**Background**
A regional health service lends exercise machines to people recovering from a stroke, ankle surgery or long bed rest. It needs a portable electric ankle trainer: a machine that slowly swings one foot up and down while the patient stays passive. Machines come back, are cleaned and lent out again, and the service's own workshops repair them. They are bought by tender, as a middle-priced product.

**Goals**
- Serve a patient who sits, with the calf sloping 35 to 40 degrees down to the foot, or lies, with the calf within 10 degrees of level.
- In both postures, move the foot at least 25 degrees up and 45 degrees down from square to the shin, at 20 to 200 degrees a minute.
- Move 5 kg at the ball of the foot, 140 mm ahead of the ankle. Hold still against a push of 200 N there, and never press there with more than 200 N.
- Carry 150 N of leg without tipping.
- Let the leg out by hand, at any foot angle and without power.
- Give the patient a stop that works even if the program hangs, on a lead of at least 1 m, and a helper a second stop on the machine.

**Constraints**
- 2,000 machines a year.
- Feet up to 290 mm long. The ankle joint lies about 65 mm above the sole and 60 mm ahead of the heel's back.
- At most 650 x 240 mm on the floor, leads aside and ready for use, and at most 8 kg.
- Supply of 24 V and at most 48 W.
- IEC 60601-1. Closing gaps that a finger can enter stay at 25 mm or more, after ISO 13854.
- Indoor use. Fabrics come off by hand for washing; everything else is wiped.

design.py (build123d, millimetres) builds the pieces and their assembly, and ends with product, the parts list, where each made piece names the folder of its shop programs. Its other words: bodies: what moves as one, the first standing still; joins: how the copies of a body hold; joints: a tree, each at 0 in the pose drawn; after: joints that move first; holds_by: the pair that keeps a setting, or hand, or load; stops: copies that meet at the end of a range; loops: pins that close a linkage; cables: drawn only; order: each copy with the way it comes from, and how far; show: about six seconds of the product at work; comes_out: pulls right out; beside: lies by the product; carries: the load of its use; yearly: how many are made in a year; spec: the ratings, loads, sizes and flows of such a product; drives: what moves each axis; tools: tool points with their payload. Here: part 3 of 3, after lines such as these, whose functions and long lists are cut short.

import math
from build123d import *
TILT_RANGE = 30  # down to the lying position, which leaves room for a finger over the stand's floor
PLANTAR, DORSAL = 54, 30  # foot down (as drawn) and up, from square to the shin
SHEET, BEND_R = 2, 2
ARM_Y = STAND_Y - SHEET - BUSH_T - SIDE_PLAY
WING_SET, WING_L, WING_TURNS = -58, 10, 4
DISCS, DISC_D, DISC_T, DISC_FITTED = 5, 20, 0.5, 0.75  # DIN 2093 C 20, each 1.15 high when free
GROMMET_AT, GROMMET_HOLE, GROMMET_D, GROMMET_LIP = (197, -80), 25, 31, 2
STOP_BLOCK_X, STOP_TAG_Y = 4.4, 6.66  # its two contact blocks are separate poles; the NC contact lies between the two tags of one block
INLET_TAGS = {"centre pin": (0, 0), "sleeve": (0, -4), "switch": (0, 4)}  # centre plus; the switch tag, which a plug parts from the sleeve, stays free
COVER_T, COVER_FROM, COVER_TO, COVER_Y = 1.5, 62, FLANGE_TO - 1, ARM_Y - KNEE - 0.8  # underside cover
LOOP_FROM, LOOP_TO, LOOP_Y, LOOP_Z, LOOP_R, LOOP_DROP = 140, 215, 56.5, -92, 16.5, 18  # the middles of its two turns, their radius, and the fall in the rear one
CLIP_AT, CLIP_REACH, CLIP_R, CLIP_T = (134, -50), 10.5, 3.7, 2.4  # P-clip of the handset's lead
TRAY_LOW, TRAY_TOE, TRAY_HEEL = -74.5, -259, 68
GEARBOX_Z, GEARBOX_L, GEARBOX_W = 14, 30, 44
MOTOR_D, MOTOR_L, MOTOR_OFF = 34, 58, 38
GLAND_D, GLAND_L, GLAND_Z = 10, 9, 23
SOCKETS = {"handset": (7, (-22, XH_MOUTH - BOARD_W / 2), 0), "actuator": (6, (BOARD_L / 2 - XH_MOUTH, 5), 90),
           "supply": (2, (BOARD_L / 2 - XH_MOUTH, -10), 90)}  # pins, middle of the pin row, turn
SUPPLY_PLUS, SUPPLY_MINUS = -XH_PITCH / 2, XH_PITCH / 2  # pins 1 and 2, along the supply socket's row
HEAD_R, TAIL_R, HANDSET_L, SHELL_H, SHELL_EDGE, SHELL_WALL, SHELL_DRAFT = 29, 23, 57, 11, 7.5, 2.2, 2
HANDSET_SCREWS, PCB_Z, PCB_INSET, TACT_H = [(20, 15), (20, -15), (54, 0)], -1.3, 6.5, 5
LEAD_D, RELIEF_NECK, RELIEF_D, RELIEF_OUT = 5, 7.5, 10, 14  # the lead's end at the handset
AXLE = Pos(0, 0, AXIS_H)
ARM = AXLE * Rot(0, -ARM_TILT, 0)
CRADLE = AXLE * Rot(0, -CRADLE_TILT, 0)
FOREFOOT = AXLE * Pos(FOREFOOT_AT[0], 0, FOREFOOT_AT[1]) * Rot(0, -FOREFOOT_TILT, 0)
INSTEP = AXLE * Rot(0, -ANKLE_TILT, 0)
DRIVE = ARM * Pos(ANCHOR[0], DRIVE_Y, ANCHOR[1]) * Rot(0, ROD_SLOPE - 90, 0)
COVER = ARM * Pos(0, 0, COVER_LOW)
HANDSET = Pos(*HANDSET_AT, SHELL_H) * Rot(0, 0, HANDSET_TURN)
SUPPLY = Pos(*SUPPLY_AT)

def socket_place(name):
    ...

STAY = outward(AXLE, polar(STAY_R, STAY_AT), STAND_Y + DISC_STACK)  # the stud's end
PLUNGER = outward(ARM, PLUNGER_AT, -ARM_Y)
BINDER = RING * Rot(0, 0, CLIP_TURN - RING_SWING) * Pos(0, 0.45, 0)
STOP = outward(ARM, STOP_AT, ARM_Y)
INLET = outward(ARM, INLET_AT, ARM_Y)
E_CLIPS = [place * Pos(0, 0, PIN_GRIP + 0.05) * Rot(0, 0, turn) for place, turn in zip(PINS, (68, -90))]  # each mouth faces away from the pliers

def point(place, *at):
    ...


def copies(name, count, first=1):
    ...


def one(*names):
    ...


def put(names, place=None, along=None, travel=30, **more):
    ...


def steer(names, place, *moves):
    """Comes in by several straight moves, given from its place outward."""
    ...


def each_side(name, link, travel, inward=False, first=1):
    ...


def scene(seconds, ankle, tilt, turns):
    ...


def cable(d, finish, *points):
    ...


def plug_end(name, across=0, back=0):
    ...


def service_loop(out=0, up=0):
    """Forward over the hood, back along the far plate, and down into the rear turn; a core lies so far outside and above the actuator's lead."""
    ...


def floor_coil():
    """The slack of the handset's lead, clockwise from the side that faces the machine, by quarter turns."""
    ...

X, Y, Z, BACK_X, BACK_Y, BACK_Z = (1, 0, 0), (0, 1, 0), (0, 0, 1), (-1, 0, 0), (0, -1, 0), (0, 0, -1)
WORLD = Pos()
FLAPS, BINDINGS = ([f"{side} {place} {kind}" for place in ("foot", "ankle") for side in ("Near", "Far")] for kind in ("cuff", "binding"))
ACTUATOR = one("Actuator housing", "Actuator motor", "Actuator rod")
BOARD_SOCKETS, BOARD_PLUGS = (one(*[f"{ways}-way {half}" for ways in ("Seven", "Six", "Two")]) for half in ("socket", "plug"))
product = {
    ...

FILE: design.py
    # Rails: 24 V, 2 A from the plug-in supply, through the helper's stop button (NC), the fuse and a series diode; 5 V, 0.04 A from the board's regulator. Tags are sleeved.
    # Supply cores: red from the socket's centre pin through one contact block of the stop button to J1 pin 1; black from the sleeve's tag to J1 pin 2.
    # Motor: H-bridge DRV8870 behind relay K1; its shunt and a sealed trimmer limit it to about 0.55 A, set for 300 N on each machine. No brake: the actuator's screw holds.
    # Second limit: another shunt, with its own comparator and sealed trimmer, opens K1's coil loop after 50 ms over 340 N. It is set before the first one.
    # Actuator's lead: both motor cores, which pass its own end switches, and 5 V, ground, A and B of its Hall sensor, to the microcontroller.
    # Position: the end switch at the foot-down end is home; the count is kept through a stop from the handset, and saved to EEPROM as the 24 V fall.
    # Handset's lead: 5 V, ground, the key ladder, two lamp lines, and K1's coil loop. The run key pulls K1 in, and it holds itself through the NC contact of the stop key's microswitch;
    # that key, a broken core or a pulled plug drops it and cuts the motor's supply, whatever the microcontroller does.
    # Service: the three leads from the arm to the board are 310 to 350 long, and the handset's lead slides in through its grommet.
    "cables": [
        cable(LEAD_D, "black rubber",
              ("stand", HANDSET, (HANDSET_L + TAIL_R - PCB_INSET - 4, 0, 0), X), ("stand", HANDSET, (HANDSET_L + TAIL_R + RELIEF_OUT + 2, 0, 0), X),
              *floor_coil(), ("stand", WORLD, (313, -124, 87), (-0.55, 0, 0.83)), ("arm", WORLD, (258, -116, 182), (-0.5, 0.1, 0.86)),
              ("arm", WORLD, (226, -103, 216), (-1, 0.55, 0.35)),
              ("arm", ARM, (GROMMET_AT[0], -ARM_Y - 0.4, GROMMET_AT[1]), (-0.5, 1, 0)),
              ("arm", ARM, (GROMMET_AT[0] - 22, -69, GROMMET_AT[1] - 14), (-1, 0.1, -1)), ("arm", COVER, (CLIP_AT[0] + 8, CLIP_AT[1], COVER_T + CLIP_R), BACK_X),
              ("arm", COVER, (CLIP_AT[0] - 6, CLIP_AT[1], COVER_T + CLIP_R), BACK_X), ("arm", socket_place("handset"), (0, -50, 0), Y), plug_end("handset")),
        cable(LEAD_D, "grey rubber", ("actuator", DRIVE, (0, MOTOR_OFF + GEARBOX_W / 2 + GLAND_L, GLAND_Z), Y), ("arm", ARM, (LOOP_TO, LOOP_Y - LOOP_R, LOOP_Z), BACK_X), *service_loop(),
              ("arm", ARM, (LOOP_TO, LOOP_Y - LOOP_R, LOOP_Z - LOOP_DROP), (-1, 0, -0.1)), plug_end("actuator", back=15), plug_end("actuator")),
        cable(1.6, "red rubber", ("arm", INLET, (*INLET_TAGS["centre pin"], -18.5), BACK_Z), ("arm", ARM, (232, 42, -68), (-0.7, -1, 0)), ("arm", ARM, (218, 36, -65), BACK_X),
              ("arm", STOP, (STOP_BLOCK_X, -STOP_TAG_Y, -34), Z)),
        cable(1.6, "red rubber", ("arm", STOP, (STOP_BLOCK_X, STOP_TAG_Y, -34), BACK_Z), ("arm", ARM, (200, 38, -81), (-1, 0, -0.3)), *service_loop(0.9, 3.3),
              ("arm", ARM, (209, 27, -108), (-1, -0.4, -0.2)), plug_end("supply", SUPPLY_PLUS, 15), plug_end("supply", SUPPLY_PLUS)),
        cable(1.6, "black rubber", ("arm", INLET, (*INLET_TAGS["sleeve"], -18.5), BACK_Z), ("arm", ARM, (242, 44, -73), (0, -1, -1)), ("arm", ARM, (218, 41, -86), (-1, 0, -0.2)),
              *service_loop(-0.9, 3.3), ("arm", ARM, (208, 29, -108), (-1, -0.4, -0.2)), plug_end("supply", SUPPLY_MINUS, 15), plug_end("supply", SUPPLY_MINUS)),
        cable(3.6, "black rubber", ("stand", SUPPLY, (54, 0, 26), X), ("stand", WORLD, (222, 232, 70), Z), ("stand", WORLD, (226, 170, 217), (0, -1, 1)), ("arm", INLET, (0, 0, 26), BACK_Z)),
    ],
    "order": [
        {"group": "arm", "steps": [
            put("End panel-1"), put(copies("Anchor lug", 2), ARM, BACK_X), put("Near arm plate-1", ARM, BACK_Y), put("Far arm plate-1", ARM, Y),
            put(copies("Cover nut", 4), ARM, Z, 10), *each_side("Pivot bush", ARM, 10), put("Grommet-1", ARM, BACK_Y),
            steer(ACTUATOR, ARM, (-20, 0, 0), (0, 0, 110)), put("Clevis pin-1", ARM, Y, 150), put("E-clip-1", E_CLIPS[0], BACK_X, 50),
            put(one("Stop button body", "Stop button head"), ARM, Y), put("Stop button nut-1", ARM, BACK_Y, 15), put("Stop button contacts-1", ARM, BACK_Y, 5),
            put(one("DC socket", "DC socket contacts"), ARM, Y), put("DC socket nut-1", ARM, BACK_Y, 20)]},
        {"group": "cradle", "steps": [
            put("Calf cradle-1"), *each_side("Calf side pad", CRADLE, 20, inward=True), put("Calf pad-1", CRADLE, Z, 80), *each_side("Angle scale", CRADLE, 10)]},
        {"group": "tray", "steps": [
            put("Foot tray-1"), put(copies("Heel lever", 2), AXLE, Z), put("Heel bar-1", AXLE, BACK_Y, 150), put("Heel cup-1", AXLE, Z, 80), *each_side("Pivot bush", AXLE, 10, first=3),
            *each_side("Wall lining", AXLE, 20, inward=True), put("Floor lining-1", AXLE, Z, 100), put("Cup lining-1", AXLE, BACK_X, 40)]},
        {"group": "brace", "steps": [
            put("Brace sole-1"), *[put(f"{flap}-1", AXLE, Z) for flap in FLAPS],
            *[put(copies(binding, 2), place, Z, 80) for binding, place in zip(BINDINGS, (FOREFOOT, FOREFOOT, INSTEP, INSTEP))],
            *each_side("Ankle tape", INSTEP, 20), put(copies("Brace tab", 2, 2), INSTEP, Z), put("Ankle hook tape-1", INSTEP, Z, 80), put("Ankle strap-1", INSTEP, Z, 80),
            *[put(piece, AXLE, BACK_Z, 40) for piece in one("Near heel band", "Heel hook tape", "Far heel band")]]},
        {"group": "sling", "steps": [put("Sling-1"), put(copies("Sling hook tape", 2), CRADLE, X, 50)]},
        {"group": "foot closure", "steps": [put("Foot tape-1"), put("Foot hook tape-1", FOREFOOT, X, 50), put("Brace tab-1", FOREFOOT, Z), put("Foot strap-1", FOREFOOT, Z, 90)]},
        {"group": "calf closure", "steps": [put("Calf tape-1"), put("Calf hook tape-1", CRADLE, X, 50), put("Shin pad-1", CRADLE, X, 90), put("Calf strap-1", CRADLE, Z, 100)]},
        {"group": "key board", "steps": [put("Handset board-1"), put(one("Stop switch case", "Stop switch plunger"), HANDSET, Z)]},
        {"group": "handset", "steps": [
            put("Upper shell-1"), put("Face plate-1", HANDSET, Z), put("Keypad-1", HANDSET, BACK_Z), put("@key board", HANDSET, BACK_Z), put("Bend relief-1", HANDSET, BACK_Z),
            put("Lower shell-1", HANDSET, BACK_Z), put(copies("Shell screw", 3), HANDSET, BACK_Z)]},
        put("Stand-1"), *each_side("Wing screw nut", AXLE, 10), put(copies("Rubber foot", 4), AXLE, BACK_Z), put("@arm", AXLE, Z, 120),
        put("Friction washer-2", AXLE, Z, 80), put("Friction washer-1", STAY, BACK_Z), put("Stay stud-1", STAY, BACK_Z),
        *[put(piece, STAY, Z) for piece in (*copies("Disc spring", DISCS), "Stay washer-1", "Stud screw-3")],
        put("@tray", AXLE, BACK_X, 250), put("Clevis pin-2", AXLE, Y, 40), put("E-clip-2", AXLE, Z), put("@cradle", CRADLE, Z, 120),
        put(copies("Pivot spacer", 2), AXLE, (0.4, 0, 1), 70), *each_side("Pivot sleeve", AXLE, 25, inward=True), *each_side("Pivot screw", AXLE, 20), *each_side("Wing screw", AXLE, 20),
        *each_side("Guide stud", ARM, 9, inward=True), *each_side("Stud screw", ARM, 20), put("Plunger nut-1", ARM, Z), put(one("Plunger body", "Plunger pin"), PLUNGER, Z),
        put(["Binder clip-1", *copies("Binder clip handle", 2)], BINDER, BACK_Y), put("Pull ring-1", in_place="threaded"),
        # the cover lies beside the arm, on the slack of the leads, until the force is set
        {"group": "electrics", "steps": [
            put("Cover-1"), put(["Clip stud-1", *copies("Hood stud", 2), *copies("Standoff", 4)], ARM, BACK_Z, 12), put("Control board-1", ARM, Z),
            put(BOARD_SOCKETS, ARM, Z), put(copies("Board screw", 4), ARM, Z), *[put(plug, socket_place(lead), BACK_Y, 10) for plug, lead in zip(BOARD_PLUGS, SOCKETS)],
            put("Board hood-1", ARM, Z), put(copies("Hood nut", 2), ARM, Z), put("Lead clip-1", ARM, Z), put("Clip nut-1", ARM, Z)]},
        put("@electrics", ARM, BACK_Z), put(copies("Cover screw", 4), ARM, BACK_Z),
        *[put(f"@{textile}", in_place="threaded") for textile in ("sling", "brace", "foot closure", "calf closure")],
        put("@handset", WORLD, Z), put("Power supply-1", WORLD, Z), put("DC plug-1", INLET, Z),
    ],
    "show": [scene(1.5, PLANTAR + DORSAL, 0, 0), scene(1.5, 0, 0, 0), scene(0.4, 0, 0, WING_TURNS), scene(1, 0, TILT_RANGE, WING_TURNS), scene(0.4, 0, TILT_RANGE, 0),
             scene(1.2, PLANTAR + DORSAL, TILT_RANGE, 0)],
    "beside": ["Power supply-1"],
    "carries": [{"on": ["Calf cradle-1"], "newtons": 150}],  # a leg on pad and sling, with its foot in the tray
    # the 200 N are a patient's push, which the actuator's screw holds; the drive doesn't move against it
    "spec": {"grams": 7600, "volts": 24, "watts": 48, "loads": [{"on": "Foot tray-1", "newtons": 200, "way": BACK_Z, "at": point(AXLE, -140, 0, TRAY_LOW + SHEET)}]},
}
